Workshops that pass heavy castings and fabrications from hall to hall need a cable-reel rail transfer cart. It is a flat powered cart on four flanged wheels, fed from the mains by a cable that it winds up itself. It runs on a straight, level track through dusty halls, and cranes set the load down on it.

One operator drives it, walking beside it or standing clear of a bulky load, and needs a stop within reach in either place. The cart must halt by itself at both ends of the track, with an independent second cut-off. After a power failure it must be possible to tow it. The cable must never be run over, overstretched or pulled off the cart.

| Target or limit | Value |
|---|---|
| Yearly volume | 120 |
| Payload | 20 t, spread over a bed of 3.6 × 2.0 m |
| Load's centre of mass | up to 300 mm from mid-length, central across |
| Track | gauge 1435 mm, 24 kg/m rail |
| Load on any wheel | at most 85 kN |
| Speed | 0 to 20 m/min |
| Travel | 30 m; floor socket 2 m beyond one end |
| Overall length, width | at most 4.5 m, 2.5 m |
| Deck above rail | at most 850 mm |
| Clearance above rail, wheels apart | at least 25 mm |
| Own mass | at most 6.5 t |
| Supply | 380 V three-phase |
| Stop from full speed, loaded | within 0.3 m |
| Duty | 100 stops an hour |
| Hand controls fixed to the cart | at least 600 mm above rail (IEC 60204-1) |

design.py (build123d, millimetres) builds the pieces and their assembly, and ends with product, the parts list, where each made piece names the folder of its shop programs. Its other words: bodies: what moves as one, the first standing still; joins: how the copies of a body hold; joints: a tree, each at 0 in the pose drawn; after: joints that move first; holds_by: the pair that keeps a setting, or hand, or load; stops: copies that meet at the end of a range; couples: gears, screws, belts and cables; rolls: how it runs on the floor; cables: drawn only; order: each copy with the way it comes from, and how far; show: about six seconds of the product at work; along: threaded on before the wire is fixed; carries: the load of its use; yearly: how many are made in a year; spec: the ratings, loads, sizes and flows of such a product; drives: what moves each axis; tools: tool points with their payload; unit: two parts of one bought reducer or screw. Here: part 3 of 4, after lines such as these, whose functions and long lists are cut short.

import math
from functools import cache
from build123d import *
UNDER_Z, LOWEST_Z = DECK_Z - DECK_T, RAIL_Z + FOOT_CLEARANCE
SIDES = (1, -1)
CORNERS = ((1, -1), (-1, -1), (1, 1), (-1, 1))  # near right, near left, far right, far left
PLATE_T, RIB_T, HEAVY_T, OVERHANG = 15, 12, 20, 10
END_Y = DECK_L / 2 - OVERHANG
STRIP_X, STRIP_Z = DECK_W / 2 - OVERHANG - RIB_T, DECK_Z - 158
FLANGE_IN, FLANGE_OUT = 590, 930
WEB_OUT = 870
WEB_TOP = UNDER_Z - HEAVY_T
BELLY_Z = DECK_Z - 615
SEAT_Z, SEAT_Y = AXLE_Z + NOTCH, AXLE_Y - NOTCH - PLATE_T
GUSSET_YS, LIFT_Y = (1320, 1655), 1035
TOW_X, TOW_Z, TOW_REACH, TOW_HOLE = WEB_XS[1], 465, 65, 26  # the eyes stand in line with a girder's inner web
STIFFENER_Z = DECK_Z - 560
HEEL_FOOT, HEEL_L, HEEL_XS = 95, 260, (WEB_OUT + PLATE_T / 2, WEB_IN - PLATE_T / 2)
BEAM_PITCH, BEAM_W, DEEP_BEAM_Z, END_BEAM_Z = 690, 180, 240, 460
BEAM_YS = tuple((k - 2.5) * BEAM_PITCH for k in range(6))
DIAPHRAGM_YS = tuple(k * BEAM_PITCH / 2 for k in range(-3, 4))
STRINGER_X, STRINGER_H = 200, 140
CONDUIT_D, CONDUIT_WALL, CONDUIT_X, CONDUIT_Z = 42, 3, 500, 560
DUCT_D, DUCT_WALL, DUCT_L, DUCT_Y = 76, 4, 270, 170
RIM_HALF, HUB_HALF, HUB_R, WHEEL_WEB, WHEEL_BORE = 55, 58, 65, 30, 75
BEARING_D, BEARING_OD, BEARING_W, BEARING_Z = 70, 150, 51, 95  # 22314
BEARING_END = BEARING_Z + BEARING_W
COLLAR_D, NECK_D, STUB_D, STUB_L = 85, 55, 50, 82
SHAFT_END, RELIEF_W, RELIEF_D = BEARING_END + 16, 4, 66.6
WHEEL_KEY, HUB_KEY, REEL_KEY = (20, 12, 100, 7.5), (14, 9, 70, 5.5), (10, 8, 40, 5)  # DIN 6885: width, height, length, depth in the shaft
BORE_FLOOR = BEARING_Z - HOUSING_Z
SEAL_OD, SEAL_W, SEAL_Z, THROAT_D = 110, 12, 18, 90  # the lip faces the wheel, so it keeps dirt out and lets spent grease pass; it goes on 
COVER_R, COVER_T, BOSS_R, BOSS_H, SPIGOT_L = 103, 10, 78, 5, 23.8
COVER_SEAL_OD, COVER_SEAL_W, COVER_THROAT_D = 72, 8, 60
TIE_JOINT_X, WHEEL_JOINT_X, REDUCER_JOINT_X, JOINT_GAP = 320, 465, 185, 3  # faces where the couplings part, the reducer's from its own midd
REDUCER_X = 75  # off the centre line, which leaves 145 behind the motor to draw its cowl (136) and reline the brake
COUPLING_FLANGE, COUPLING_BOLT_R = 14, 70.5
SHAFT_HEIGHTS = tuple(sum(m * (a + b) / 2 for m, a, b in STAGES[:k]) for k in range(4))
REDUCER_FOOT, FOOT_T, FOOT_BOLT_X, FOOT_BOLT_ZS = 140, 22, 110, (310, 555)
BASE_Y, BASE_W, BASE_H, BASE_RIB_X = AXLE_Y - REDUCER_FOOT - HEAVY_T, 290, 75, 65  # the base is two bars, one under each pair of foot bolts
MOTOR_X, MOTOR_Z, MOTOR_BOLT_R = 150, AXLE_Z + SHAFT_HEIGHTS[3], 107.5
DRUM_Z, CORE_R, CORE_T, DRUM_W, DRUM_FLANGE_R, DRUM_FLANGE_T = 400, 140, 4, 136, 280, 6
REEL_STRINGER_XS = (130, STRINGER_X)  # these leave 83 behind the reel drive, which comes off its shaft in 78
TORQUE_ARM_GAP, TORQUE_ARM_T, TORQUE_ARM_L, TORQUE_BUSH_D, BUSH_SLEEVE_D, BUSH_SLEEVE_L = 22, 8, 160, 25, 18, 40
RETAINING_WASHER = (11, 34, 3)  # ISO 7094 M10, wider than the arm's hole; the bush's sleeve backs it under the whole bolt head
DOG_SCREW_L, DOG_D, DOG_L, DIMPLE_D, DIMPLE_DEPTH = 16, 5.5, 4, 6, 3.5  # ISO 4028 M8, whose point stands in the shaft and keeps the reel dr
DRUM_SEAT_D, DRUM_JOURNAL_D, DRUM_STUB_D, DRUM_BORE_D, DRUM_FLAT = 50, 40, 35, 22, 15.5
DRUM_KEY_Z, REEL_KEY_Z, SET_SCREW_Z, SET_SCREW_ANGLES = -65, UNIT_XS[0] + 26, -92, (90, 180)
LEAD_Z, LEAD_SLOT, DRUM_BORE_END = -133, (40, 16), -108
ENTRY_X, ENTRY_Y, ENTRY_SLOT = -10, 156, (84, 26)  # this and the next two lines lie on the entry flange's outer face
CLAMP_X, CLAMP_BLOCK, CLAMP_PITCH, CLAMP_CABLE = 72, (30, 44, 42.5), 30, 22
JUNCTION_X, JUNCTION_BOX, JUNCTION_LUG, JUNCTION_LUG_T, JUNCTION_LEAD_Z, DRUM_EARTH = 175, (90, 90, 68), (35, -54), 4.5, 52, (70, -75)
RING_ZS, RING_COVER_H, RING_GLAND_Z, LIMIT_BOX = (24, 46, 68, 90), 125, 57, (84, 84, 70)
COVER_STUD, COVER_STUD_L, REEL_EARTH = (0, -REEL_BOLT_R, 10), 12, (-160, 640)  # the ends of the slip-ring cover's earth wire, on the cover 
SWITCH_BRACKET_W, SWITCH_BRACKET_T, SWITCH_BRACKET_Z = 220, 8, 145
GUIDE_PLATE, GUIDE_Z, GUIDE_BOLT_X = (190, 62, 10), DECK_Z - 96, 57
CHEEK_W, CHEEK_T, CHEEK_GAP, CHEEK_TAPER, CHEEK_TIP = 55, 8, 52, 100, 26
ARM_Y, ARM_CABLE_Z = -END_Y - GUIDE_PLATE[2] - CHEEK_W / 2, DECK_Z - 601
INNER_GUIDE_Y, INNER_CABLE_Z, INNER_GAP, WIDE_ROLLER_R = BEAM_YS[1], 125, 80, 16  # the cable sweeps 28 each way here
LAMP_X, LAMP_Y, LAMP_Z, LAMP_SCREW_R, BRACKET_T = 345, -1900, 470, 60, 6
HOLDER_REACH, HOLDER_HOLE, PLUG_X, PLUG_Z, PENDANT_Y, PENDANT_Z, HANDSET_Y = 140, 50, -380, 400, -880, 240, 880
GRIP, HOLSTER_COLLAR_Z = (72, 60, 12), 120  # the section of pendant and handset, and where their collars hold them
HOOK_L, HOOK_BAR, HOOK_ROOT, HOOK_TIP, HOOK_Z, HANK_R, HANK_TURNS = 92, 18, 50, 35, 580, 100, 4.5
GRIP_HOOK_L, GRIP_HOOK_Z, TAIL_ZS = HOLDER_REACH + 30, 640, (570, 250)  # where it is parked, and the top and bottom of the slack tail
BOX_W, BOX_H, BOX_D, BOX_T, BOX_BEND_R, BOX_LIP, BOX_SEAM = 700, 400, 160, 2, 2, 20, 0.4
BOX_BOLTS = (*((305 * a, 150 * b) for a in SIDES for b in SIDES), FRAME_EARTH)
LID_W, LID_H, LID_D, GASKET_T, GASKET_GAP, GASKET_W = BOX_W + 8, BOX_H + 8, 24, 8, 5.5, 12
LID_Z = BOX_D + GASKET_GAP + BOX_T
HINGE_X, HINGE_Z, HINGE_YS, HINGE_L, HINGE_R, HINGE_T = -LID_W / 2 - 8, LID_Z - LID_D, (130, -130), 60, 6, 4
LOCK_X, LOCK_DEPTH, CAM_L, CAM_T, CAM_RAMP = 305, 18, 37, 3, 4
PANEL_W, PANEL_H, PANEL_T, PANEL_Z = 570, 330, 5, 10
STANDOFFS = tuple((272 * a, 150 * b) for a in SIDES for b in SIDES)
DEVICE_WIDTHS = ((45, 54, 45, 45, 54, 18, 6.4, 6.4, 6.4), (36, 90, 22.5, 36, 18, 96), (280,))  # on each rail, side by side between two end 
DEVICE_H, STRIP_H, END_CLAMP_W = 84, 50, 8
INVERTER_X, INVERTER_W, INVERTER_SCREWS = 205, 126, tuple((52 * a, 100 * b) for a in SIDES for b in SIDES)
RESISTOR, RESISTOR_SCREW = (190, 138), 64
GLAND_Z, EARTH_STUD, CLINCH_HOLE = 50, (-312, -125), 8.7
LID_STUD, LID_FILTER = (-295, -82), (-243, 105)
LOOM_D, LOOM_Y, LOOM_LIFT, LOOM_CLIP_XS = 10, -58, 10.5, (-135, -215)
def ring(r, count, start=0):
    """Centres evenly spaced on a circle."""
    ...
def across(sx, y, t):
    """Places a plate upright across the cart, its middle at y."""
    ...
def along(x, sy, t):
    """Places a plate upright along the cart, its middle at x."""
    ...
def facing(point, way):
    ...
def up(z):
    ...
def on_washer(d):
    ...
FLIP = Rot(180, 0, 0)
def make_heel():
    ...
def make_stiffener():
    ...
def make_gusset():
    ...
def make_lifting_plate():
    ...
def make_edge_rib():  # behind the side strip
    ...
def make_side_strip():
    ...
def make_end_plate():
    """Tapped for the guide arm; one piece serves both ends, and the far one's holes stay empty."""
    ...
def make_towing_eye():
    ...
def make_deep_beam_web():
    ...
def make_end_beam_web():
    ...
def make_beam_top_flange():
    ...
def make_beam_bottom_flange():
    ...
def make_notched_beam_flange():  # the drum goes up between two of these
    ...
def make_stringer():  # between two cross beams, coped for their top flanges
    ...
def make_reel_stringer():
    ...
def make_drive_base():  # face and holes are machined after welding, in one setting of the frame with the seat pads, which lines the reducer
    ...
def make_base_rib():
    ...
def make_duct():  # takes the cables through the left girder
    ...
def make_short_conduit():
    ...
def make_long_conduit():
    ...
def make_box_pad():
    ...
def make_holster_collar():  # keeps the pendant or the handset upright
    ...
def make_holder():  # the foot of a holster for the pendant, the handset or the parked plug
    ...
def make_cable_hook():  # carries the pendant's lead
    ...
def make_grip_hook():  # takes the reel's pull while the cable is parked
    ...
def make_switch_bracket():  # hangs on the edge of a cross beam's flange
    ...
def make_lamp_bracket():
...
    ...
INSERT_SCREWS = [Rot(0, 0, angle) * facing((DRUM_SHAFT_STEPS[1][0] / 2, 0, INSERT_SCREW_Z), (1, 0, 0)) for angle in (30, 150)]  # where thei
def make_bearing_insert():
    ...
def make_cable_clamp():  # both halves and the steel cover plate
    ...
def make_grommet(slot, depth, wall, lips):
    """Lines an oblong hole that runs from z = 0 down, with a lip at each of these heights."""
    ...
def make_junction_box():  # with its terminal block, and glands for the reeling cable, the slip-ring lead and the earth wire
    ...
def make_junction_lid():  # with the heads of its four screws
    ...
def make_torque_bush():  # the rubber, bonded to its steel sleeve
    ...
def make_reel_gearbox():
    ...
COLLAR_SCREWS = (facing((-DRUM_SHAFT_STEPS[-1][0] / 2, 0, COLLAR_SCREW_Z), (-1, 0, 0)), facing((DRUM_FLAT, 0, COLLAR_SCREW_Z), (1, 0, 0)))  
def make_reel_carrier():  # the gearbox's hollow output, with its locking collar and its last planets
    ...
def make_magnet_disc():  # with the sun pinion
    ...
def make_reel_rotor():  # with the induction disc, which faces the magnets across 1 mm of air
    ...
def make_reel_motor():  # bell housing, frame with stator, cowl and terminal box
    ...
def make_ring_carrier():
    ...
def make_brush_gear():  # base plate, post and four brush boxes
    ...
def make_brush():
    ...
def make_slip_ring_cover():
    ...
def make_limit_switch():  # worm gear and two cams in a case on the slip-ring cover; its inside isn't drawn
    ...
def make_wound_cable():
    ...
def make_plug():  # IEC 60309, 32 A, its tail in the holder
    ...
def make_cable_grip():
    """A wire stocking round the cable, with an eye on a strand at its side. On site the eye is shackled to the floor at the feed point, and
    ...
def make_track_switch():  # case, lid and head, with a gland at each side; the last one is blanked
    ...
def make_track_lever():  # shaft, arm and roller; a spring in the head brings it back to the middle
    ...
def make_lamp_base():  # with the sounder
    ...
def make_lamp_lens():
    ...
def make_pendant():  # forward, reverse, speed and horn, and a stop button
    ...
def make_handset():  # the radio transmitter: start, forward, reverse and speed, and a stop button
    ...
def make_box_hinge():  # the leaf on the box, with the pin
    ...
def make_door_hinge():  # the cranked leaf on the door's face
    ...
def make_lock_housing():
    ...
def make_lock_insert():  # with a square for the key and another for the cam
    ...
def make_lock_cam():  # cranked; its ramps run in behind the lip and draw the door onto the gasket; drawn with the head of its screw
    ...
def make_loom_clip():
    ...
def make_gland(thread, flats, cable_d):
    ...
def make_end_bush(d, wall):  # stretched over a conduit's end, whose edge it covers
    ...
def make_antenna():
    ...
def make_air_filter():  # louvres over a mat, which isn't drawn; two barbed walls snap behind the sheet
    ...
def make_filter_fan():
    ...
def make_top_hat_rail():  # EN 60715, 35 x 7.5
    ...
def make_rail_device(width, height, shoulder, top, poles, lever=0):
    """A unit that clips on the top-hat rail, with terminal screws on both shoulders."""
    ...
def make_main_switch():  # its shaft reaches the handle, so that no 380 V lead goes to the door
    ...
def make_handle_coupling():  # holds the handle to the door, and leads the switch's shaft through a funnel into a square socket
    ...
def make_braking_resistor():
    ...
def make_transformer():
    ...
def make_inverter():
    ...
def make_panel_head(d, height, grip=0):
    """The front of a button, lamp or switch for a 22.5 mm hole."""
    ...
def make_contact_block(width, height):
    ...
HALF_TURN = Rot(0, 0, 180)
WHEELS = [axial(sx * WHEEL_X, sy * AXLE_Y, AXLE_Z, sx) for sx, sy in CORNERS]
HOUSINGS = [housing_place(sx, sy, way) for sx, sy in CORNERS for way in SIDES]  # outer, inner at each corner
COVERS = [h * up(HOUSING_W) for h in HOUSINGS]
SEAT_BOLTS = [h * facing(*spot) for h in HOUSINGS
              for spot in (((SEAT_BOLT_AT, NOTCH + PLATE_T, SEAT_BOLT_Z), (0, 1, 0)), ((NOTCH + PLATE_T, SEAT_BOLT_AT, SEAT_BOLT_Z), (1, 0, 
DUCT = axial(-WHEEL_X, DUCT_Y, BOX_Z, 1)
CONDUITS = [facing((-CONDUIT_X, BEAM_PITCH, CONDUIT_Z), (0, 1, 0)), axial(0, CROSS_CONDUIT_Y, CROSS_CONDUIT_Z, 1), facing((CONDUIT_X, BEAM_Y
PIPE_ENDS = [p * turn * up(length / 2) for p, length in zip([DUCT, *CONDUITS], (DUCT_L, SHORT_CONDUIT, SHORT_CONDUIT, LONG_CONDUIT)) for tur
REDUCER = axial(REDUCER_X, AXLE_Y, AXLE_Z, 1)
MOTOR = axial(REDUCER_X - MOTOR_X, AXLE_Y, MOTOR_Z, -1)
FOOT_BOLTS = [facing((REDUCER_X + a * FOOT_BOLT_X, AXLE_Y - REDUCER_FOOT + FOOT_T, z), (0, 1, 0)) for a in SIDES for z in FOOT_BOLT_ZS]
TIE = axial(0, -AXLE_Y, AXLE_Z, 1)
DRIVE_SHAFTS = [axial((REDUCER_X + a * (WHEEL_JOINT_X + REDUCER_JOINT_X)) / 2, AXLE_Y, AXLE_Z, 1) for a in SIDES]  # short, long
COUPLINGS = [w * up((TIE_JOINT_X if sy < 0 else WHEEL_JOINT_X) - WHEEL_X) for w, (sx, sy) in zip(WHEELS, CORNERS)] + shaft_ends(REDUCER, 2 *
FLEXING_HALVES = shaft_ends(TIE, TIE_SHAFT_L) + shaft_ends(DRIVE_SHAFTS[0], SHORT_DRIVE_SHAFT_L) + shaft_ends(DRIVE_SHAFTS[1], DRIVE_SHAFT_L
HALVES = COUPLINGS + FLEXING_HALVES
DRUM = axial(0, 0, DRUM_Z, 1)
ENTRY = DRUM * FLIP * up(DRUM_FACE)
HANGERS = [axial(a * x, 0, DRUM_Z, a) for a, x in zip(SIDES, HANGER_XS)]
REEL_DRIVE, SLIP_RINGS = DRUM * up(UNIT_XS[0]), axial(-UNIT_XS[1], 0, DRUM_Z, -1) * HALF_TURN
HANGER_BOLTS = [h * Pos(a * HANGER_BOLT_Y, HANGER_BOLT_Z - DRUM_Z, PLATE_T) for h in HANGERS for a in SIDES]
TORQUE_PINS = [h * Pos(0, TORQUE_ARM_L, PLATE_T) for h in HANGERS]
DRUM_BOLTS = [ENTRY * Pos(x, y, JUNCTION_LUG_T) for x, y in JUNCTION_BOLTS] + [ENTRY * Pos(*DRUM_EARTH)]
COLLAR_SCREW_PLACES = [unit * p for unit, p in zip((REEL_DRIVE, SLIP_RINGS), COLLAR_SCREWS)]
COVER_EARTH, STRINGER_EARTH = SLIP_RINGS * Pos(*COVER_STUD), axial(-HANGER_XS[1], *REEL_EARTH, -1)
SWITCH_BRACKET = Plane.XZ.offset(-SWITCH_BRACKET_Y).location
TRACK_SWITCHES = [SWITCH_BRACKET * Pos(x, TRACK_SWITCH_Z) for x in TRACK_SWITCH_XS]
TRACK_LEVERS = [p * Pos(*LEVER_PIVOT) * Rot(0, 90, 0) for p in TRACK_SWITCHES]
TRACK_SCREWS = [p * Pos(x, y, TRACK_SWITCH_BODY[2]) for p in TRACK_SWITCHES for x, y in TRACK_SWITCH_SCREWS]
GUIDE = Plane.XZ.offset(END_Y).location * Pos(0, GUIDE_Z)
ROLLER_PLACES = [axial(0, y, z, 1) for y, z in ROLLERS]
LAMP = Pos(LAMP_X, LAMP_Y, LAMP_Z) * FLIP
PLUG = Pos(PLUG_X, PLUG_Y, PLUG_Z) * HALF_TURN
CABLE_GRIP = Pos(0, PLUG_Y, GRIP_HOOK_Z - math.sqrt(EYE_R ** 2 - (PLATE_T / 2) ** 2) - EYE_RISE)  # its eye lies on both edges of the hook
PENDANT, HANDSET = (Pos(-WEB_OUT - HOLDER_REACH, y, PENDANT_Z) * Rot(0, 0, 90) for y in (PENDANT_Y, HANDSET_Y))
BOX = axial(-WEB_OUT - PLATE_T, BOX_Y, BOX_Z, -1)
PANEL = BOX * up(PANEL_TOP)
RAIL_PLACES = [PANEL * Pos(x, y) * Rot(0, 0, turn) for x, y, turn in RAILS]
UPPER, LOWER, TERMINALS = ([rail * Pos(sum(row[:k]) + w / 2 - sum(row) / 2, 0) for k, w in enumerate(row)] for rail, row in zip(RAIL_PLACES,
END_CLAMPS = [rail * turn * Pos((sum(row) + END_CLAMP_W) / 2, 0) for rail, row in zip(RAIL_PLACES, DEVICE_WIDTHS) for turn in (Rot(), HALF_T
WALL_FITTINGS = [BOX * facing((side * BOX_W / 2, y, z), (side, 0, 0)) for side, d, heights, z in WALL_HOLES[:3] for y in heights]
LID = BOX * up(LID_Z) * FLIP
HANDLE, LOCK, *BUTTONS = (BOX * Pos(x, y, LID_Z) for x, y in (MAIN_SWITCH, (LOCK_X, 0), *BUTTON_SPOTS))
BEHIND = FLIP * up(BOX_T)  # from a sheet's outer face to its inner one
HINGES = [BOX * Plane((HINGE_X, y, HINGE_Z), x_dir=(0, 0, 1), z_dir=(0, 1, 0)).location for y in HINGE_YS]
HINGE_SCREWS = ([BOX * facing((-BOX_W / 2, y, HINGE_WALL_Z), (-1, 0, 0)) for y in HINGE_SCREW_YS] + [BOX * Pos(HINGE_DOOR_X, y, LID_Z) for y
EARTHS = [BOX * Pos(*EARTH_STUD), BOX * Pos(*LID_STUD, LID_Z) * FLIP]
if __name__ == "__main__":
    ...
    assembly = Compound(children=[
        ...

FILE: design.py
        *[along(sx * x, sy, PLATE_T) * Pos(SEAT_Y, BELLY_Z) * make_heel() for sx, sy in CORNERS for x in HEEL_XS],  # Heel
        *[Pos(sx * (WEB_OUT + FLANGE_OUT) / 2, sy * (SEAT_Y + LIFT_Y + HEAVY_T / 2) / 2, STIFFENER_Z) * Rot(0, 0, 90 - 90 * sx) * make_stiffener() for sx, sy in CORNERS],  # Stiffener
        *[across(sx, sy * y, RIB_T) * make_gusset() for sx, sy in CORNERS for y in GUSSET_YS],  # Gusset
        *[across(sx, sy * LIFT_Y, HEAVY_T) * make_lifting_plate() for sx, sy in CORNERS],  # Lifting plate
        *[across(sx, sy * BEAM_YS[3], RIB_T) * make_edge_rib() for sx, sy in CORNERS],  # Edge rib
        *[along(a * (STRIP_X + RIB_T / 2), 1, RIB_T) * Pos(0, (STRIP_Z + UNDER_Z) / 2) * make_side_strip() for a in SIDES],  # Side strip
        *[across(1, -a * (END_Y - PLATE_T / 2), PLATE_T) * make_end_plate() for a in SIDES],  # End plate
        *[along(TOW_X, -a, PLATE_T) * Pos(END_Y, TOW_Z) * make_towing_eye() for a in SIDES],  # Towing eye
        *[across(1, y, PLATE_T) * make_deep_beam_web() for y in BEAM_YS[1:5]],  # Deep beam web
        *[across(1, y, PLATE_T) * make_end_beam_web() for y in BEAM_YS[::5]],  # End beam web
        *[Pos(0, y, WEB_TOP) * make_beam_top_flange() for y in BEAM_YS],  # Beam top flange
        *[Pos(0, y, DEEP_BEAM_Z if y in BEAM_YS[1:5] else END_BEAM_Z) * make_beam_bottom_flange() for y in BEAM_YS[:2] + BEAM_YS[4:]],  # Beam bottom flange
        *[turn * Pos(0, BEAM_YS[2], DEEP_BEAM_Z) * make_notched_beam_flange() for turn in (Rot(), HALF_TURN)],  # Notched beam flange
        *[along(a * STRINGER_X, 1, HEAVY_T) * Pos(k * BEAM_PITCH, 0) * make_stringer() for a in SIDES for k in (-2, -1, 1, 2)],  # Stringer
        *[along(a * x, 1, HEAVY_T) * make_reel_stringer() for a, x in zip(SIDES, REEL_STRINGER_XS)],  # Reel stringer
        *[across(-1, BASE_Y + HEAVY_T / 2, HEAVY_T) * Pos(-REDUCER_X, z) * make_drive_base() for z in FOOT_BOLT_ZS],  # Drive base
        *[along(REDUCER_X + a * BASE_RIB_X, 1, HEAVY_T) * make_base_rib() for a in SIDES],  # Base rib
        DUCT * make_duct(),  # Duct-1
        *[p * make_short_conduit() for p in CONDUITS[:2]],  # Short conduit
        CONDUITS[2] * make_long_conduit(),  # Long conduit-1
        *[p * make_end_bush(DUCT_D, DUCT_WALL) for p in PIPE_ENDS[:2]],  # Duct bush
        *[p * make_end_bush(CONDUIT_D, CONDUIT_WALL) for p in PIPE_ENDS[2:]],  # Conduit bush
        *[BOX * Pos(x, y, -PLATE_T) * make_box_pad() for x, y in BOX_BOLTS],  # Box pad
        *[p * up(-BRACKET_T) * make_holder() for p in (PLUG, PENDANT, HANDSET)],  # Holder
        *[p * up(HOLSTER_COLLAR_Z - BRACKET_T) * make_holster_collar() for p in (PENDANT, HANDSET)],  # Holster collar

        across(-1, PENDANT_Y, PLATE_T) * Pos(WEB_OUT, HOOK_Z) * make_cable_hook(),  # Cable hook-1
        along(0, -1, PLATE_T) * Pos(PLATE_T / 2 - INNER_GUIDE_Y, GRIP_HOOK_Z) * make_grip_hook(),  # Grip hook-1
        SWITCH_BRACKET * up(-SWITCH_BRACKET_T) * make_switch_bracket(),  # Switch bracket-1
        Pos(LAMP_X, LAMP_Y, LAMP_Z) * make_lamp_bracket(),  # Lamp bracket-1
        *[along(a * (INNER_GAP + CHEEK_T) / 2, 1, CHEEK_T) * Pos(INNER_GUIDE_Y, INNER_CABLE_Z) * make_inner_cheek() for a in SIDES],  # Inner cheek

        *[w * make_wheel() for w in WHEELS],  # Wheel
        *[w * make_idler_wheel_shaft() for w in WHEELS[:2]],  # Idler wheel shaft
        *[w * make_driven_wheel_shaft() for w in WHEELS[2:]],  # Driven wheel shaft
        *[w * make_key(WHEEL_KEY, WHEEL_BORE) for w in WHEELS],  # Wheel key
        *[w * up(HUB_HALF) * make_spacer() for w in WHEELS],  # Spacer
        *[h * make_housing() for h in HOUSINGS],  # Housing
        *[h * up(SEAL_Z + SEAL_W) * FLIP * make_lip_seal(COLLAR_D, SEAL_OD, SEAL_W) for h in HOUSINGS],  # Housing seal
        *[h * up(BORE_FLOOR) * make_bearing_outer() for h in HOUSINGS],  # Wheel bearing outer
        *[h * up(BORE_FLOOR) * make_bearing_inner() for h in HOUSINGS],  # Wheel bearing inner
        *[h * up(BORE_FLOOR + BEARING_W) * make_locknut() for h in HOUSINGS],  # Locknut
        *[c * make_blind_cover() for c in COVERS[::2]],  # Blind cover
        *[c * make_open_cover() for c in COVERS[1::2]],  # Open cover
        *[c * up(COVER_H) * FLIP * make_lip_seal(NECK_D, COVER_SEAL_OD, COVER_SEAL_W) for c in COVERS[1::2]],  # Cover seal
        *[c * Pos(x, y, COVER_T) * make_washer(8) for c in COVERS for x, y in COVER_BOLTS],  # Cover washer
        *[c * Pos(x, y, COVER_T) * on_washer(8) * make_bolt(8, 25) for c in COVERS for x, y in COVER_BOLTS],  # Cover bolt
        *[c * Pos(*NIPPLE, COVER_H) * make_grease_nipple() for c in COVERS[::2]],  # Grease nipple
        *[c * Pos(*NIPPLE, COVER_H) * make_angled_nipple() for c in COVERS[1::2]],  # Angled nipple
        *[p * make_washer(20) for p in SEAT_BOLTS],  # Seat washer
        *[p * on_washer(20) * make_bolt(20, 60) for p in SEAT_BOLTS],  # Seat bolt

        TIE * make_tie_shaft(),  # Tie shaft-1
        DRIVE_SHAFTS[0] * make_short_drive_shaft(),  # Short drive shaft-1
        DRIVE_SHAFTS[1] * make_drive_shaft(),  # Drive shaft-1
        *[h * make_rigid_half() for h in COUPLINGS],  # Rigid half
        *[h * make_coupling_half() for h in FLEXING_HALVES],  # Coupling half
        *[h * up(JOINT_GAP + STUB_L / 2) * make_key(HUB_KEY, STUB_D) for h in HALVES],  # Coupling key
        *[c * Pos(x, y, -COUPLING_FLANGE) * FLIP * make_bolt(10, 45) for c in COUPLINGS for x, y in COUPLING_BOLTS],  # Coupling bolt
        *[c * Pos(x, y, COUPLING_FLANGE) * make_nut(10, 16, 8.4, 3) for c in COUPLINGS for x, y in COUPLING_BOLTS],  # Coupling nut
        REDUCER * make_reducer_case(),  # Reducer case-1
        REDUCER * make_reducer_output(),  # Reducer output-1
        REDUCER * Pos(0, SHAFT_HEIGHTS[1]) * make_reducer_third_shaft(),  # Reducer third shaft-1
        REDUCER * Pos(0, SHAFT_HEIGHTS[2]) * make_reducer_second_shaft(),  # Reducer second shaft-1
        REDUCER * Pos(0, SHAFT_HEIGHTS[3]) * make_reducer_input(),  # Reducer input-1
        *[REDUCER * turn * up(68) * make_ring(60, 110, 22) for turn in (Rot(), FLIP)],  # Reducer output bearing
        *[REDUCER * Pos(0, SHAFT_HEIGHTS[1]) * turn * up(68) * make_ring(35, 72, 17) for turn in (Rot(), FLIP)],  # Reducer pinion bearing
        *[REDUCER * Pos(0, SHAFT_HEIGHTS[2]) * turn * up(68) * make_ring(25, 62, 17) for turn in (Rot(), FLIP)],  # Reducer shaft bearing
        REDUCER * Pos(0, SHAFT_HEIGHTS[3], -104) * make_ring(40, 80, 18),  # Reducer input bearing-1
        *[p * make_washer(16) for p in FOOT_BOLTS],  # Foot washer
        *[p * on_washer(16) * make_bolt(16, 45) for p in FOOT_BOLTS],  # Foot bolt
        MOTOR * make_motor_frame(),  # Motor frame-1
        MOTOR * make_motor_stator(),  # Motor stator-1
        MOTOR * make_motor_rotor(),  # Motor rotor-1
        *[MOTOR * up(z) * make_ring(30, 62, 16) for z in (12, 260)],  # Motor bearing
        MOTOR * make_brake_hub(),  # Brake hub-1
        MOTOR * make_brake_disc(),  # Brake disc-1
        MOTOR * make_brake_plate(),  # Brake plate-1
        MOTOR * make_brake_coil(),  # Brake coil-1
        MOTOR * make_release_lever(),  # Release lever-1
        MOTOR * make_motor_fan(),  # Motor fan-1
        MOTOR * make_fan_cowl(),  # Fan cowl-1
        *[MOTOR * Pos(x, y, 14) * make_washer(12) for x, y in MOTOR_BOLTS],  # Motor washer
        *[MOTOR * Pos(x, y, 14) * on_washer(12) * make_bolt(12, 30) for x, y in MOTOR_BOLTS],  # Motor bolt

        DRUM * make_drum_core(),  # Drum core-1
        DRUM * up(DRUM_W / 2) * make_drum_flange(),  # Drum flange-1
        ENTRY * up(-DRUM_FLANGE_T) * make_entry_flange(),  # Entry flange-1
        DRUM * make_drum_hub(),  # Drum hub-1
        *[DRUM * p * up(16 - (DRUM_SEAT_D - DRUM_SHAFT_STEPS[2][0]) / 2) * make_set_screw(10, 16) for p in SET_SCREWS],  # Set screw
        DRUM * make_drum_shaft(),  # Drum shaft-1
        DRUM * up(DRUM_KEY_Z) * make_key(HUB_KEY, DRUM_SEAT_D),  # Drum key-1
        DRUM * up(REEL_KEY_Z) * make_key(REEL_KEY, DRUM_STUB_D),  # Reel key-1
        DRUM * make_wound_cable(),  # Wound cable-1
        ENTRY * Pos(ENTRY_X, ENTRY_Y) * make_grommet(ENTRY_SLOT, DRUM_FLANGE_T, 2, (0, -DRUM_FLANGE_T - 1.2)),  # Entry grommet-1
        DRUM * Plane((DRUM_SEAT_D / 2, 0, LEAD_Z), x_dir=(0, 0, 1), z_dir=(1, 0, 0)).location * make_grommet(LEAD_SLOT, 15, 1.5, (0,)),  # Lead grommet-1
        ENTRY * Pos(CLAMP_X, ENTRY_Y) * make_cable_clamp(),  # Cable clamp-1
        *[ENTRY * Pos(x, y, CLAMP_BLOCK[2]) * make_washer(6) for x, y in CLAMP_BOLTS],  # Clamp washer
        *[ENTRY * Pos(x, y, CLAMP_BLOCK[2]) * on_washer(6) * make_bolt(6, 50) for x, y in CLAMP_BOLTS],  # Clamp bolt
        ENTRY * Pos(JUNCTION_X, 0) * make_junction_box(),  # Junction box-1
        ENTRY * Pos(JUNCTION_X, 0) * make_junction_lid(),  # Junction lid-1
        *[p * make_washer(6) for p in DRUM_BOLTS],  # Drum washer
        *[p * on_washer(6) * make_bolt(6, 12) for p in DRUM_BOLTS],  # Drum bolt
        *[h * make_reel_hanger() for h in HANGERS],  # Reel hanger
        *[h * FLIP * make_flange_bearing() for h in HANGERS],  # Flange bearing
        *[h * FLIP * make_bearing_insert() for h in HANGERS],  # Bearing insert
        *[h * FLIP * p * up(8) * make_set_screw(8, 8) for h in HANGERS for p in INSERT_SCREWS],  # Bearing set screw
        *[h * FLIP * Pos(x, y, 15) * make_washer(12) for h in HANGERS for x, y in UNIT_BOLTS],  # Bearing washer
        *[h * FLIP * Pos(x, y, 15) * on_washer(12) * make_bolt(12, 30) for h in HANGERS for x, y in UNIT_BOLTS],  # Bearing bolt
        *[p * make_washer(16) for p in HANGER_BOLTS],  # Hanger washer
        *[p * on_washer(16) * make_bolt(16, 40) for p in HANGER_BOLTS],  # Hanger bolt
        *[h * up(PLATE_T + TORQUE_ARM_GAP) * make_torque_arm() for h in HANGERS],  # Torque arm
        *[p * up(TORQUE_ARM_GAP + TORQUE_ARM_T / 2 - 10) * make_torque_bush() for p in TORQUE_PINS],  # Torque bush
        *[p * make_ring(10.2, BUSH_SLEEVE_D, BUSH_SLEEVE_L) for p in TORQUE_PINS],  # Bush sleeve
        *[p * up(BUSH_SLEEVE_L) * make_ring(*RETAINING_WASHER) for p in TORQUE_PINS],  # Retaining washer
        *[p * up(BUSH_SLEEVE_L + RETAINING_WASHER[2]) * make_washer(10) for p in TORQUE_PINS],  # Bush washer
        *[p * up(BUSH_SLEEVE_L + RETAINING_WASHER[2]) * on_washer(10) * make_bolt(10, 60) for p in TORQUE_PINS],  # Bush bolt
        DRUM * facing((-DIMPLE_FLOOR - DOG_SCREW_L, 0, DIMPLE_Z), (-1, 0, 0)) * make_dog_screw(),  # Dog screw-1
        COLLAR_SCREW_PLACES[1] * up(12) * make_set_screw(8, 12),  # Collar screw-1
        REEL_DRIVE * make_reel_gearbox(),  # Reel gearbox-1
        REEL_DRIVE * make_reel_carrier(),  # Reel carrier-1
        REEL_DRIVE * make_magnet_disc(),  # Magnet disc-1
        REEL_DRIVE * make_reel_rotor(),  # Reel rotor-1
        REEL_DRIVE * make_reel_motor(),  # Reel motor-1
        REEL_DRIVE * up(298) * make_ring(15, 35, 11),  # Reel backstop-1
        SLIP_RINGS * make_ring_carrier(),  # Ring carrier-1
        *[SLIP_RINGS * up(z - 6) * make_ring(60, 76, 12) for z in RING_ZS],  # Slip ring
        SLIP_RINGS * make_brush_gear(),  # Brush gear-1
        *[SLIP_RINGS * up(z) * make_brush() for z in RING_ZS],  # Brush
        SLIP_RINGS * make_slip_ring_cover(),  # Slip ring cover-1
        SLIP_RINGS * make_limit_switch(),  # Limit switch-1
        *[p * Pos(x, y, 10) * make_washer(8) for p in (REEL_DRIVE, SLIP_RINGS) for x, y in REEL_BOLTS],  # Reel washer
        *[p * Pos(x, y, 10) * on_washer(8) * make_bolt(8, 20) for p in (REEL_DRIVE, SLIP_RINGS) for x, y in REEL_BOLTS],  # Reel bolt
        STRINGER_EARTH * make_washer(6),  # Earth washer-1
        STRINGER_EARTH * on_washer(6) * make_bolt(6, 12),  # Earth bolt-1
        CABLE_GRIP * make_cable_grip(),  # Cable grip-1
        PLUG * make_plug(),  # Plug-1

        *[p * make_track_switch() for p in TRACK_SWITCHES],  # Track switch
        *[p * make_track_lever() for p in TRACK_LEVERS],  # Track lever
        *[p * make_washer(5) for p in TRACK_SCREWS],  # Track switch washer
        *[p * on_washer(5) * make_pan_screw(5, 40, 9.5, 3.7) for p in TRACK_SCREWS],  # Track switch screw

        GUIDE * make_guide_plate(),  # Guide plate-1
        *[along(a * (CHEEK_GAP + CHEEK_T) / 2, 1, CHEEK_T) * Pos(ARM_Y, ARM_CABLE_Z) * make_arm_cheek() for a in SIDES],  # Arm cheek
        *[GUIDE * Pos(a * GUIDE_BOLT_X, 0, GUIDE_PLATE[2]) * make_washer(12) for a in SIDES],  # Guide washer
        *[GUIDE * Pos(a * GUIDE_BOLT_X, 0, GUIDE_PLATE[2]) * on_washer(12) * make_bolt(12, 25) for a in SIDES],  # Guide bolt
        *[r * make_roller() for r in ROLLER_PLACES[:2]],  # Roller
        *[r * make_roller_sleeve() for r in ROLLER_PLACES[:2]],  # Roller sleeve
        *[r * up(CHEEK_GAP / 2 + CHEEK_T) * make_bolt(8, 80) for r in ROLLER_PLACES[:2]],  # Roller bolt
        *[r * make_wide_roller() for r in ROLLER_PLACES[2:]],  # Wide roller
        *[r * make_wide_sleeve() for r in ROLLER_PLACES[2:]],  # Wide sleeve
        *[r * up(INNER_GAP / 2 + CHEEK_T) * make_bolt(8, 110) for r in ROLLER_PLACES[2:]],  # Wide roller bolt
        *[r * FLIP * up(gap / 2 + CHEEK_T) * make_nut(8, 13, 6.8, 2.4) for r, gap in zip(ROLLER_PLACES, (CHEEK_GAP, CHEEK_GAP, INNER_GAP, INNER_GAP))],  # Roller nut
        LAMP * make_lamp_base(),  # Lamp base-1
        LAMP * make_lamp_lens(),  # Lamp lens-1
        *[LAMP * Pos(x, y, 6) * make_washer(6) for x, y in ring(LAMP_SCREW_R, 3, 270)],  # Lamp washer
        *[LAMP * Pos(x, y, 6) * on_washer(6) * make_pan_screw(6, 16, 12, 4.6) for x, y in ring(LAMP_SCREW_R, 3, 270)],  # Lamp screw

        BOX * make_control_box(),  # Control box-1
        *[BOX * Pos(a * (BOX_W - BOX_LIP - BOX_T) / 2, 0, BOX_D - BOX_T) * make_lip_strip() for a in SIDES],  # Lip strip
        LID * make_box_lid(),  # Box lid-1
        BOX * up(LID_Z - BOX_T - GASKET_T) * make_lid_gasket(),  # Lid gasket-1
        *[h * make_box_hinge() for h in HINGES],  # Box hinge
        *[h * make_door_hinge() for h in HINGES],  # Door hinge
        *[p * BEHIND * make_clinch_nut() for p in HINGE_SCREWS],  # Clinch nut
        *[p * up(HINGE_T) * make_pan_screw(6, 12, 12, 4.6) for p in HINGE_SCREWS],  # Lid screw
        LOCK * make_lock_housing(),  # Lock housing-1
        LOCK * BEHIND * make_nut(22, 27, 5),  # Lock nut-1
        LOCK * make_lock_insert(),  # Lock insert-1
        LOCK * make_lock_cam(),  # Lock cam-1
        *[BOX * Pos(x, LOOM_Y, LID_Z) * BEHIND * make_loom_clip() for x in LOOM_CLIP_XS],  # Loom clip
        *[BOX * Pos(x, y, BOX_T) * make_washer(10) for x, y in BOX_BOLTS],  # Box washer
        *[BOX * Pos(x, y, BOX_T) * on_washer(10) * make_bolt(10, 16) for x, y in BOX_BOLTS],  # Box bolt
        *[BOX * Pos(x, y) * make_ring(6, CLINCH_HOLE, PANEL_Z) for x, y in STANDOFFS],  # Standoff
        *[p * make_earth_stud() for p in EARTHS],  # Earth stud
        *[p * make_nut(6, 10, 5.2) for p in (*(stud * up(BOX_T) for stud in EARTHS), COVER_EARTH)],  # Earth nut
        BOX * up(PANEL_Z) * make_mounting_panel(),  # Mounting panel-1
        *[PANEL * Pos(x, y) * make_pan_screw(6, 12, 12, 4.6) for x, y in STANDOFFS],  # Panel screw
        *[r * make_top_hat_rail() for r in RAIL_PLACES],  # Top-hat rail
        *[PANEL * Pos(x, y, 1) * make_pan_screw(5, 8, 9.5, 3.7) for x, y in RAIL_SCREWS],  # Rail screw
        UPPER[0] * make_main_switch(),  # Main switch-1
        UPPER[1] * make_rail_device(DEVICE_WIDTHS[0][1], DEVICE_H, 55, 72, 3, 8),  # Main breaker-1
        *[p * make_rail_device(DEVICE_WIDTHS[0][2], DEVICE_H, 70, 86, 4) for p in UPPER[2:4]],  # Contactor
        UPPER[4] * make_rail_device(DEVICE_WIDTHS[0][4], DEVICE_H, 70, 88, 4, 5),  # Reel starter-1
        UPPER[5] * make_rail_device(DEVICE_WIDTHS[0][5], DEVICE_H, 55, 68, 3),  # Phase relay-1
        *[p * make_rail_device(DEVICE_WIDTHS[0][6], DEVICE_H, 62, 88, 1) for p in UPPER[6:]],  # Interposing relay
        LOWER[0] * make_rail_device(DEVICE_WIDTHS[1][0], DEVICE_H, 50, 60, 3),  # Brake rectifier-1
        LOWER[1] * make_rail_device(DEVICE_WIDTHS[1][1], DEVICE_H, 68, 76, 10),  # Radio receiver-1
        LOWER[2] * make_rail_device(DEVICE_WIDTHS[1][2], DEVICE_H, 90, 114, 4),  # Safety relay-1
        LOWER[3] * make_rail_device(DEVICE_WIDTHS[1][3], DEVICE_H, 60, 72, 2, 8),  # Control breaker-1
        LOWER[4] * make_rail_device(DEVICE_WIDTHS[1][4], DEVICE_H, 60, 72, 1, 8),  # Secondary breaker-1
        LOWER[5] * make_transformer(),  # Transformer-1
        TERMINALS[0] * make_rail_device(DEVICE_WIDTHS[2][0], STRIP_H, 46, 50, 40),  # Terminal strip-1
        *[p * make_rail_device(END_CLAMP_W, 46, 30, 34, 1) for p in END_CLAMPS],  # End clamp
        BOX * Plane((BOX_W / 2, 0, BOX_D / 2), x_dir=(0, 0, -1), z_dir=(1, 0, 0)).location * make_filter_fan(),  # Filter fan-1
        BOX * Pos(*LID_FILTER, LID_Z) * make_air_filter(),  # Outlet filter-1
        PANEL * Pos(INVERTER_X, 0) * make_inverter(),  # Inverter-1
        *[PANEL * Pos(INVERTER_X + x, y, 3) * make_pan_screw(5, 8, 9.5, 3.7) for x, y in INVERTER_SCREWS],  # Inverter screw
        PANEL * Pos(*RESISTOR) * make_braking_resistor(),  # Braking resistor-1
        *[PANEL * Pos(x, y, 2) * make_pan_screw(5, 8, 9.5, 3.7) for x, y in RESISTOR_SCREWS],  # Resistor screw
        *[p * make_gland(25, 30, 15) for p in WALL_FITTINGS[:2]],  # Large gland
        *[p * make_gland(16, 20, 9) for p in WALL_FITTINGS[2:-1]],  # Small gland
        WALL_FITTINGS[-1] * make_antenna(),  # Antenna-1
        *[p * BEHIND * make_nut(25, 32, 5) for p in WALL_FITTINGS[:2]],  # Large gland nut
        *[p * BEHIND * make_nut(16, 22, 5) for p in WALL_FITTINGS[2:]],  # Small gland nut
        HANDLE * make_panel_head(56, 15, 18),  # Switch handle-1
        HANDLE * BEHIND * make_handle_coupling(),  # Handle coupling-1
        BUTTONS[0] * make_panel_head(28, 12, 14),  # Selector-1
        BUTTONS[1] * make_panel_head(24, 15),  # Start button-1
        BUTTONS[2] * make_panel_head(26, 18),  # Pilot lamp-1
        BUTTONS[3] * make_panel_head(40, 33),  # Emergency stop-1
        BUTTONS[4] * make_panel_head(28, 10, 16),  # Override key-1
        *[p * BEHIND * make_contact_block(30, 40) for p in BUTTONS],  # Contact block
        PENDANT * make_pendant(),  # Pendant-1
        HANDSET * make_handset(),  # Handset-1
    ])


# ======== The product
def copies(name, *numbers):
    """Copies by number; a range stands for all its numbers."""
    return [f"{name}-{k}" for n in numbers for k in (n if isinstance(n, range) else [n])]


def share(name, per, k):
    """The k-th lot of a piece that comes in lots of per."""
    return copies(name, range(per * (k - 1) + 1, per * k + 1))


def joined(how, some, others):
    return [[a, b, how] for a in some for b in others]


def put(names, way=None, travel=0):
    names = [names] if isinstance(names, str) else names
    return {"put": names, "from": list(way), "travel": travel} if way else {"put": names}


def lead(name, *moves):
    """A piece's way in, as straight moves from its place outward."""
    return {"put": [name], "path": [[round(v, 3) for v in move] for move in moves]}


def put_each(names, way, travel):
    return [put(name, way, travel) for name in names]


def group(name, *steps):
    return {"group": name, "steps": list(steps)}


def thread(d, pitch, start, end, male=False):
    return {"male": male, "d": d, "pitch": pitch, "from": [round(v, 3) for v in start], "to": [round(v, 3) for v in end]}


def made(finish, *names, material="mild steel S235", **more):
    return {n: {"folder": n.lower().replace(" ", "_"), "material": material, "finish": finish, **more} for n in names}


def bought(what, finish, material, grams, **more):
    return {"bought": what, "finish": finish, "material": material, "grams": grams, **more}


def standard(what, *names):
    return {n: {"bought": what} for n in names}


def spring_washers(d, grams, *names, finish="zinc steel"):
    return {n: bought(f"split lock washer DIN 127 B M{d}", finish, "steel", grams) for n in names}


YELLOW, BLUE, BLACK, GREY = "#e6b10a paint", "#1560c0 paint", "#1c1c1e paint", "#c9cbc4 paint"
GEAR_BLUE, DEVICE = "#2a62a8 paint", "light grey plastic"
# The reducer bears the motor's peak, 2600 N m, and the brake, 2310 N m. Its last stage, module 3.5 and 80 wide, then carries 25 kN.
A_REDUCER = "three-stage helical reducer 77:1, hardened teeth, 3000 N m, double output shaft"
A_MOTOR = "brake motor 100L B5, 380 V 2.5 kW 1400 rpm, spring brake 30 N m with lockable hand release"
A_REEL_DRIVE = "shaft-mounted reel drive: motor 380 V 0.25 kW with backstop, adjustable hysteresis coupling, planetary gearbox 25:1"
A_SLIP_RING = "shaft-mounted slip ring unit, 4 x 25 A 500 V, with geared cam limit switch 50:1"
A_TRACK_SWITCH = "roller-lever limit switch IP66, spring-centred, one positive-opening NC contact for each way"
A_LAMP, A_HANDLE = "warning lamp with sounder, 36 V 5 W", "door-interlocking rotary handle"
A_HINGE, A_LOCK = "screw-on cabinet hinge 60 mm", "quarter-turn cabinet lock IP65"
A_JUNCTION_BOX, A_BUSH = "junction box IP65 with 4 terminals 6 mm2 and glands", "bonded rubber bush 10 x 25 x 40, with an 18 mm sleeve"
A_BEARING, A_FLANGE_BEARING = "spherical roller bearing 22314", "sealed flange ball bearing UCF208"
M22 = [thread(22, 1.5, (0, 0, 0), (0, 0, -14), True)]
M22_NUT = [thread(22, 1.5, (0, 0, 0), (0, 0, 14))]

PIECES = {
    **made(YELLOW, "Deck", "Top flange", "Bottom flange", "Web", "Ported web", "Diaphragm", "End diaphragm", "Seat plate", "Mirrored seat plate", "Seat pad",
           "Mirrored seat pad", "Heel", "Stiffener", "Gusset", "Lifting plate", "Edge rib", "Side strip", "End plate", "Deep beam web", "End beam web", "Beam top flange",
           "Beam bottom flange", "Stringer", "Reel stringer", "Drive base", "Base rib", "Duct", "Short conduit", "Long conduit", "Box pad", "Holder", "Cable hook",
           "Lamp bracket", "Inner cheek", "Holster collar", "Notched beam flange", "Grip hook", "Switch bracket", "Towing eye"),
    **made(BLUE, "Guide plate", "Arm cheek", "Drum core", "Drum flange", "Entry flange", "Drum hub"),
    **made(BLACK, "Reel hanger", "Torque arm"),
    **made("#d5d2cc paint", "Wheel", material="alloy steel 42CrMo4", inside="#a8281c paint"),
    **made("blackened steel", "Idler wheel shaft", "Driven wheel shaft", "Spacer", "Drive shaft", "Short drive shaft", "Tie shaft", "Drum shaft", material="steel C45"),
    **made(BLACK, "Housing", "Blind cover", "Open cover", material="ductile iron"),
    **made("#b4b2a8 plastic", "Roller", "Wide roller", material="acetal (POM)"),
    **made("zinc steel", "Roller sleeve", "Wide sleeve", material="free-cutting steel 11SMnPb30"),
    **made(GREY, "Control box", "Lip strip", "Box lid", material="steel DC01"),
    **made("zinc steel", "Mounting panel"),
    **made("black rubber", "Lid gasket", material="foam"),
    **spring_washers(20, 15, "Seat washer"), **spring_washers(16, 9, "Foot washer", "Hanger washer"), **spring_washers(12, 3.8, "Motor washer", "Bearing washer", "Guide washer"),
    **spring_washers(10, 2.5, "Box washer", "Bush washer"), **spring_washers(8, 1.6, "Reel washer"), **spring_washers(8, 1.6, "Cover washer", finish="blackened steel"),
    **spring_washers(6, 0.8, "Lamp washer", "Clamp washer", "Drum washer", "Earth washer"), **spring_washers(5, 0.4, "Track switch washer"),
    **standard("ISO4017 M20x60", "Seat bolt"), **standard("ISO4017 M6x50", "Clamp bolt"), **standard("ISO4017 M6x12", "Drum bolt", "Earth bolt"),
    **standard("ISO4026 M8x8", "Bearing set screw"), **standard("ISO4026 M8x12", "Collar screw"), **standard("ISO7045 M5x40", "Track switch screw"),
    **standard("ISO4017 M10x60", "Bush bolt"), **standard("ISO4017 M8x110", "Wide roller bolt"),
    **standard("ISO4017 M16x45", "Foot bolt"), **standard("ISO4017 M16x40", "Hanger bolt"),
    **standard("ISO4017 M12x30", "Motor bolt", "Bearing bolt"), **standard("ISO4017 M12x25", "Guide bolt"),
    **standard("ISO4017 M10x45", "Coupling bolt"), **standard("ISO7040 M10", "Coupling nut"),
    **standard("ISO4026 M10x16", "Set screw"), **standard("ISO4017 M10x16", "Box bolt"),
    **standard("ISO4017 M8x20", "Reel bolt"), **standard("ISO4017 M8x80", "Roller bolt"), **standard("ISO7040 M8", "Roller nut"),
    **standard("ISO7045 M6x12", "Panel screw", "Lid screw"), **standard("ISO7045 M6x16", "Lamp screw"), **standard("ISO7045 M5x8", "Rail screw", "Inverter screw", "Resistor screw"),
    **standard("CLINCH M6", "Clinch nut"), **standard("STANDOFF M6x10", "Standoff"), **standard("STUD M6x16", "Earth stud"), **standard("ISO4032 M6", "Earth nut"),
    "Cover bolt": {"bought": "ISO4017 M8x25", "finish": "blackened steel"},
    "Dog screw": bought("set screw ISO 4028 M8x16, dog point, with locking patch", "blackened steel", "steel", 4,
                        threads=[thread(8, 1.25, (0, 0, 0), (0, 0, DOG_L - DOG_SCREW_L), True)]),
    "Retaining washer": bought("large washer ISO 7094 M10", "zinc steel", "steel", 19),
    "Wheel key": bought("parallel key DIN 6885 A 20x12x100", "steel", "steel", 180),
    "Coupling key": bought("parallel key DIN 6885 A 14x9x70", "steel", "steel", 66),
    "Drum key": bought("parallel key DIN 6885 A 14x9x70", "steel", "steel", 66),
    "Reel key": bought("parallel key DIN 6885 A 10x8x40", "steel", "steel", 24),
    "Wheel bearing outer": bought(A_BEARING, "steel", "steel", 1500),
    "Wheel bearing inner": bought(A_BEARING, "steel", "steel", 2900),
    "Locknut": bought("self-locking shaft nut KMK 14, M70x2", "steel", "steel", 230, threads=[thread(70, 2, (0, 0, 0), (0, 0, 12))]),
    "Housing seal": bought("shaft seal 85x110x12 NBR", "black rubber", "rubber NBR", 65),
    "Cover seal": bought("shaft seal 55x72x8 NBR", "black rubber", "rubber NBR", 22),
    "Grease nipple": bought("grease nipple DIN 71412 A M8x1", "blackened steel", "steel", 6, threads=[thread(8, 1, (0, 0, 0), (0, 0, -6), True)]),
    "Angled nipple": bought("grease nipple DIN 71412 C M8x1, 90 degrees", "zinc steel", "steel", 11, threads=[thread(8, 1, (0, 0, 0), (0, 0, -6), True)]),
    "Coupling half": bought("flexing half of a flex-rigid gear coupling, 2800 N m, bore 50", BLACK, "steel", 5500),
    "Rigid half": bought("rigid half of a flex-rigid gear coupling, 2800 N m, bore 50", BLACK, "steel", 3800),
    "Reducer case": bought(A_REDUCER, GEAR_BLUE, "cast iron", 66000,
                           threads=[thread(12, 1.75, (x, SHAFT_HEIGHTS[3] + y, -MOTOR_X), (x, SHAFT_HEIGHTS[3] + y, 16 - MOTOR_X)) for x, y in MOTOR_BOLTS]),
    "Reducer output": bought(A_REDUCER, "steel", "steel", 27500),
    "Reducer third shaft": bought(A_REDUCER, "steel", "steel", 7400),
    "Reducer second shaft": bought(A_REDUCER, "steel", "steel", 2300),
    "Reducer input": bought(A_REDUCER, "steel", "steel", 700),
    "Reducer output bearing": bought(A_REDUCER, "steel", "steel", 780),
    "Reducer pinion bearing": bought(A_REDUCER, "steel", "steel", 320),
    "Reducer shaft bearing": bought(A_REDUCER, "steel", "steel", 230),
    "Reducer input bearing": bought(A_REDUCER, "steel", "steel", 370),
    "Motor frame": bought(A_MOTOR, GEAR_BLUE, "cast iron", 18000),
    "Motor stator": bought(A_MOTOR, "copper", "steel", 12500),
    "Motor rotor": bought(A_MOTOR, "steel", "steel", 8500),
    "Motor bearing": bought(A_MOTOR, "steel", "steel", 200),
    "Brake hub": bought(A_MOTOR, "blackened steel", "steel", 200),
    "Brake disc": bought(A_MOTOR, "brown plastic", "bakelite", 300),
    "Brake plate": bought(A_MOTOR, "steel", "steel", 1200),
    "Brake coil": bought(A_MOTOR, "zinc steel", "steel", 4500),
    "Release lever": bought(A_MOTOR, "zinc steel", "steel", 300),
    "Motor fan": bought(A_MOTOR, "black plastic", "PP", 120),
    "Fan cowl": bought(A_MOTOR, GEAR_BLUE, "steel", 950),
    "Flange bearing": bought(A_FLANGE_BEARING, "dark green paint", "cast iron", 1400),
    "Bearing insert": bought(A_FLANGE_BEARING, "steel", "steel", 550, threads=[thread(8, 1.25, (p * up(6.5)).position, p.position) for p in INSERT_SCREWS]),
    "Cable clamp": bought("cable clamp for 18 mm, with steel cover plate", "dark green plastic", "PP", 70),
    "Entry grommet": bought("oblong grommet 84 x 26", "black rubber", "rubber EPDM", 5),
    "Lead grommet": bought("oblong push-in grommet 40 x 16", "black rubber", "rubber EPDM", 3),
    "Junction box": bought(A_JUNCTION_BOX, DEVICE, "PC", 260),
    "Junction lid": bought(A_JUNCTION_BOX, DEVICE, "PC", 45),
    "Torque bush": bought(A_BUSH, "black rubber", "rubber NR", 5),
    "Bush sleeve": bought(A_BUSH, "zinc steel", "steel", 54),
    "Reel gearbox": bought(A_REEL_DRIVE, GEAR_BLUE, "cast iron", 8000),
    "Reel carrier": bought(A_REEL_DRIVE, "steel", "steel", 3400, threads=[thread(8, 1.25, (COLLAR_SCREWS[0] * up(12)).position, COLLAR_SCREWS[0].position)]),
    "Magnet disc": bought(A_REEL_DRIVE, "steel", "steel", 1600),
    "Reel rotor": bought(A_REEL_DRIVE, "steel", "steel", 3600),
    "Reel motor": bought(A_REEL_DRIVE, GEAR_BLUE, "aluminium", 6500),
    "Reel backstop": bought(A_REEL_DRIVE, "steel", "steel", 60),
    "Limit switch": bought(A_SLIP_RING, "#f0c000 plastic", "PA6", 450),
    "Ring carrier": bought(A_SLIP_RING, "brown plastic", "bakelite", 750, threads=[thread(8, 1.25, (COLLAR_SCREWS[1] * up(12)).position, (COLLAR_SCREWS[1] * up(2)).position)]),
    "Slip ring": bought(A_SLIP_RING, "brass", "brass", 170),
    "Brush gear": bought(A_SLIP_RING, "brown plastic", "bakelite", 300),
    "Brush": bought(A_SLIP_RING, "black plastic", "carbon", 8),
    "Slip ring cover": bought(A_SLIP_RING, GREY, "steel", 1700, threads=[thread(6, 1, COVER_STUD, Vector(COVER_STUD) + (0, 0, COVER_STUD_L), True)]),
    "Wound cable": bought("rubber reeling cable 4 x 4 mm2, 42.5 m", "black rubber", "copper", 19000),
    "Cable grip": bought("stocking grip with offset eye for 15 to 20 mm cable, working load 2 kN", "zinc steel", "steel", 130),
    "Track switch": bought(A_TRACK_SWITCH, "dark grey paint", "zinc", 260),
    "Track lever": bought(A_TRACK_SWITCH, "zinc steel", "steel", 45),
    "Plug": bought("plug IEC 60309, 3P+E 32 A 400 V", "red plastic", "PA6", 260),
    "Lamp base": bought(A_LAMP, "black plastic", "ABS", 380),
    "Lamp lens": bought(A_LAMP, "#c82818 plastic", "PC", 120),
    "Top-hat rail": bought("top-hat rail EN 60715 35x7.5", "zinc steel", "steel", 90),
    "Main breaker": bought("circuit breaker 3P C16", DEVICE, "PA6", 350),
    "Contactor": bought("contactor 3P 18 A with NC mirror contact, coil 36 V", "dark grey plastic", "PA6", 360),
    "Safety relay": bought("safety relay 24 to 230 V AC/DC, two channels, monitored start, 3 NO outputs", "#f0c000 plastic", "PA6", 240),
    "Interposing relay": bought("slim relay module, coil 24 to 230 V AC/DC, one gold-plated changeover contact", DEVICE, "PA6", 35),
    "Reel starter": bought("motor starter with overload relay 0.63 to 1 A and auxiliary contact", DEVICE, "PA6", 330),
    "Phase relay": bought("phase-sequence and phase-failure relay 380 V", DEVICE, "PA6", 80),
    "Control breaker": bought("circuit breaker 2P C2", DEVICE, "PA6", 230),
    "Secondary breaker": bought("circuit breaker 1P C3", DEVICE, "PA6", 115),
    "End clamp": bought("screw-type end clamp for top-hat rail", DEVICE, "PA6", 12),
    "Filter fan": bought("filter fan 380 V 12 W, 25 m3/h, IP54, for a 92 mm cut-out", DEVICE, "ABS", 420),
    "Outlet filter": bought("outlet filter IP54, for a 92 mm cut-out", DEVICE, "ABS", 80),
    "Box hinge": bought(A_HINGE, "black paint", "zinc", 75),
    "Door hinge": bought(A_HINGE, "black paint", "zinc", 110),
    "Lock housing": bought(A_LOCK, "chrome", "zinc", 35, threads=[thread(22, 1.5, (0, 0, 0), (0, 0, -LOCK_DEPTH), True)]),
    "Lock nut": bought(A_LOCK, "zinc steel", "steel", 10, threads=[thread(22, 1.5, (0, 0, 0), (0, 0, 5))]),
    "Lock insert": bought(A_LOCK, "chrome", "zinc", 25),
    "Lock cam": bought(A_LOCK, "zinc steel", "steel", 25),
    "Loom clip": bought("self-adhesive cable clip for 10 mm", "white plastic", "PA6", 2),
    "Brake rectifier": bought("brake rectifier 380 V AC to 170 V DC 1 A", "black plastic", "PA6", 90),
    "Radio receiver": bought("radio remote receiver 36 V, with two stop relays, start and command relays", "orange plastic", "ABS", 450),
    "Transformer": bought("control transformer 380/36 V 100 VA", "dark grey paint", "steel", 2300),
    "Terminal strip": bought("terminal strip, 40 double-deck ways: 12 of 6 mm2, 28 of 2.5 mm2", DEVICE, "PA6", 640),
    "Inverter": bought("inverter 380 V 4 kW 9.5 A, with brake chopper, safe torque off and 24 V DC supply for its inputs", "dark grey plastic", "ABS", 2400),
    "Braking resistor": bought("aluminium-housed braking resistor 150 ohm 80 W", "aluminium", "aluminium", 210),
    "Duct bush": bought("push-on end bush for 76 mm conduit", "black rubber", "rubber EPDM", 14),
    "Conduit bush": bought("push-on end bush for 42 mm conduit", "black rubber", "rubber EPDM", 6),
    "Large gland": bought("cable gland M25x1.5", "black plastic", "PA6", 22, threads=[thread(25, 1.5, (0, 0, 0), (0, 0, -8), True)]),
    "Small gland": bought("cable gland M16x1.5", "black plastic", "PA6", 8, threads=[thread(16, 1.5, (0, 0, 0), (0, 0, -8), True)]),
    "Large gland nut": bought("gland nut M25x1.5", "black plastic", "PA6", 3, threads=[thread(25, 1.5, (0, 0, 0), (0, 0, 5))]),
    "Small gland nut": bought("gland nut M16x1.5", "black plastic", "PA6", 2, threads=[thread(16, 1.5, (0, 0, 0), (0, 0, 5))]),
    "Antenna": bought("stub antenna 433 MHz, M16x1.5", "black plastic", "ABS", 30, threads=[thread(16, 1.5, (0, 0, 0), (0, 0, -8), True)]),
    "Switch handle": bought(A_HANDLE, "red plastic", "PA6", 45, threads=M22),
    "Handle coupling": bought(A_HANDLE, "black plastic", "PA6", 25, threads=M22_NUT),
    "Selector": bought("two-position selector head 22 mm, for two poles", "black plastic", "PA6", 20, threads=M22),
    "Start button": bought("push button head 22 mm", "green plastic", "PA6", 15, threads=M22),
    "Pilot lamp": bought("pilot lamp head 22 mm", "white plastic", "PC", 15, threads=M22),
    "Emergency stop": bought("latching mushroom head 40 mm", "red plastic", "PA6", 40, threads=M22),
    "Override key": bought("key switch head 22 mm, spring return", "black plastic", "PA6", 45, threads=M22),
    "Main switch": bought("main switch 3P 25 A 500 V for top-hat rail, with extension shaft", "black plastic", "PA6", 220),
    "Contact block": bought("contact or lamp block 36 V", "black plastic", "PA6", 35, threads=M22_NUT),
    "Pendant": bought("pendant with 4 buttons and emergency stop, 36 V", "#f0c000 plastic", "ABS", 520),
    "Handset": bought("radio handset with 4 buttons and emergency stop, with its own cells", "orange plastic", "ABS", 320),
}
for _name, _joint_x in (("Idler wheel shaft", TIE_JOINT_X), ("Driven wheel shaft", WHEEL_JOINT_X)):
    PIECES[_name]["threads"] = [thread(70, 2, (0, 0, a * SHAFT_END), (0, 0, a * (BEARING_END + 2)), True) for a in SIDES]

# ---- Joins and order of assembly. All welds are MAG fillets.
RIGHT, LEFT, FRONT, BACK, ABOVE, BELOW = (1, 0, 0), (-1, 0, 0), (0, -1, 0), (0, 1, 0), (0, 0, 1), (0, 0, -1)
SEATS = ("Mirrored seat plate-1", "Seat plate-2", "Seat plate-1", "Mirrored seat plate-2")  # by corner
WEBS = (copies("Web", 1, 2), copies("Ported web", 1, 2))  # outer, inner
BEAM_WEBS = ["End beam web-1", *copies("Deep beam web", range(1, 5)), "End beam web-2"]
BEAM_BOTTOMS = copies("Beam bottom flange", 1, 2) + copies("Notched beam flange", 1, 2) + copies("Beam bottom flange", 3, 4)
WHEEL_SHAFTS = copies("Idler wheel shaft", 1, 2) + copies("Driven wheel shaft", 1, 2)
FLOATING_SHAFTS = ["Tie shaft-1", "Short drive shaft-1", "Drive shaft-1"]
HALF_SHAFTS = WHEEL_SHAFTS + [shaft for shaft in ("Reducer output-1", *FLOATING_SHAFTS) for end in SIDES]
HALF_NAMES = copies("Rigid half", range(1, 7)) + copies("Coupling half", range(1, 7))
joins, order = [], []

# Girders
for side, (outer, inner) in enumerate(WEBS, 1):
    top, bottom, corners = f"Top flange-{side}", f"Bottom flange-{side}", (side, side + 2)
    diaphragms = share("Diaphragm", len(DIAPHRAGM_YS), side) + copies("End diaphragm", *corners)
    seats = [SEATS[c - 1] for c in corners]
    joins += joined("weld", [top, bottom, *seats, *diaphragms], [outer, inner]) + joined("weld", seats, [bottom])
    steps = [put(top), put(inner, BELOW, 50), put(diaphragms, BELOW, 50), put(outer, BELOW, 50), put(bottom, BELOW, 50)]
    for c, seat in zip(corners, seats):
        outward, pads = (0, CORNERS[c - 1][1], 0), share("Seat pad", 2, c) + share("Mirrored seat pad", 2, c)
        joins += joined("weld", share("Heel", 2, c), [bottom, seat]) + joined("weld", pads, [seat])
        steps += [put(seat, outward, 800), put(share("Heel", 2, c), BELOW, 100), put(pads, (0, outward[1], -1), 300)]
    if side == 2:
        joins += joined("weld", ["Duct-1"], [outer, inner])
        steps.append(put("Duct-1", LEFT, 350))
    order.append(group(f"girder {side}", *steps))

# Cross beams, stringers and conduits
for k, web in enumerate(BEAM_WEBS, 1):
    flanges = [f"Beam top flange-{k}", BEAM_BOTTOMS[k - 1]]
    joins += joined("weld", flanges, [web]) + joined("weld", [web, flanges[1]], [WEBS[0][1], WEBS[1][1]])
    order.append(group(f"beam {k}", put(web), put(flanges[0], ABOVE, 30), put(flanges[1], BELOW, 30)))
order += [put("@girder 1"), *(put(f"@beam {k}", LEFT, 100) for k in range(1, 7))]
for side in (1, 2):
    line = share("Stringer", 4, side)
    line.insert(2, f"Reel stringer-{side}")
    joins += [[stringer, web, "weld"] for k, stringer in enumerate(line) for web in BEAM_WEBS[k:k + 2]]
    order.append(put(line, LEFT, 900))
joins += (joined("weld", ["Short conduit-1"], BEAM_WEBS[3:5]) + joined("weld", ["Long conduit-1"], BEAM_WEBS[:3]) + joined("weld", ["Short conduit-2"], copies("Reel stringer", 1, 2))
          + joined("weld", copies("Base rib", 1, 2), [BEAM_WEBS[4], *copies("Drive base", 1, 2)]) + joined("weld", copies("Inner cheek", 1, 2), ["Beam bottom flange-2"])
          + joined("weld", ["Holder-1", "Grip hook-1"], [BEAM_WEBS[1]]) + [["Switch bracket-1", BEAM_BOTTOMS[3], "weld"]])
order += [put("Short conduit-2", LEFT, 1100), put("Short conduit-1", BACK, 1700), put("Long conduit-1", FRONT, 1700), put("@girder 2", LEFT, 100),
          put(copies("Base rib", 1, 2), BACK, 200), put(copies("Drive base", 1, 2), BACK, 100), put(copies("Inner cheek", 1, 2), BELOW, 100), put(["Holder-1", "Grip hook-1"], FRONT, 100),
          put("Switch bracket-1", BELOW, 150)]

# Outriggers, ends, strips and deck
for c, (sx, sy) in enumerate(CORNERS, 1):
    web, side = WEBS[sx < 0][0], 1 + (sx < 0)
    plates = share("Gusset", 2, c) + [f"Lifting plate-{c}", f"Edge rib-{c}"]
    joins += (joined("weld", plates, [web, f"Side strip-{side}"]) + joined("weld", [f"Stiffener-{c}"], [web, plates[2]]) + joined("weld", plates[:2], [SEATS[c - 1]])
              + [[plates[2], f"Bottom flange-{side}", "weld"], [plates[2], "Deck-1", "weld"]] + joined("weld", [f"End plate-{1 + (sy > 0)}"], [*WEBS[sx < 0], SEATS[c - 1], f"Side strip-{side}"]))
    order += [put(plates, (sx, 0, 0), 100), put(f"Stiffener-{c}", (sx, 0, 0), 250)]
ON_LEFT_WEB = copies("Box pad", range(1, 6)) + copies("Holder", 2, 3) + copies("Holster collar", 1, 2) + ["Cable hook-1"]
joins += (joined("weld", ON_LEFT_WEB, [WEBS[1][0]]) + [["Lamp bracket-1", "End plate-1", "weld"], *([f"Towing eye-{k}", f"End plate-{k}", "weld"] for k in (1, 2))]
          + joined("weld", copies("Top flange", 1, 2) + copies("Beam top flange", range(1, 7)) + copies("Stringer", range(1, 9)) + copies("Reel stringer", 1, 2)
                   + copies("Side strip", 1, 2) + copies("End plate", 1, 2), ["Deck-1"]))
order += [put(ON_LEFT_WEB, LEFT, 250), put("End plate-1", FRONT, 50), put("End plate-2", BACK, 50), put("Towing eye-1", FRONT, 100), put("Towing eye-2", BACK, 100), put("Lamp bracket-1", BELOW, 250),
          put("Side strip-1", RIGHT, 50), put("Side strip-2", LEFT, 50), put("Deck-1", ABOVE, 50)]


def way_of(place):
    return tuple(round(v, 6) for v in Plane(place).z_dir)


def coupling_half(k):
    """The steps that key and press the k-th half on its shaft."""
    half = Plane(HALVES[k - 1])
    return [put(f"Coupling key-{k}", tuple(round(v, 6) for v in half.x_dir), 40), put(HALF_NAMES[k - 1], way_of(HALVES[k - 1] * FLIP), 100)]


joins += [[half, shaft, "press"] for half, shaft in zip(HALF_NAMES, HALF_SHAFTS)]

# Bushes on the painted frame's cable ways
for k, (bush, end) in enumerate(zip(copies("Duct bush", 1, 2) + copies("Conduit bush", range(1, 7)), PIPE_ENDS)):
    joins.append([bush, ("Duct-1", "Short conduit-1", "Short conduit-2", "Long conduit-1")[k // 2], "press"])
    order.append(lead(bush, Plane(end).z_dir * 80, (0, 0, -end.position.Z)))
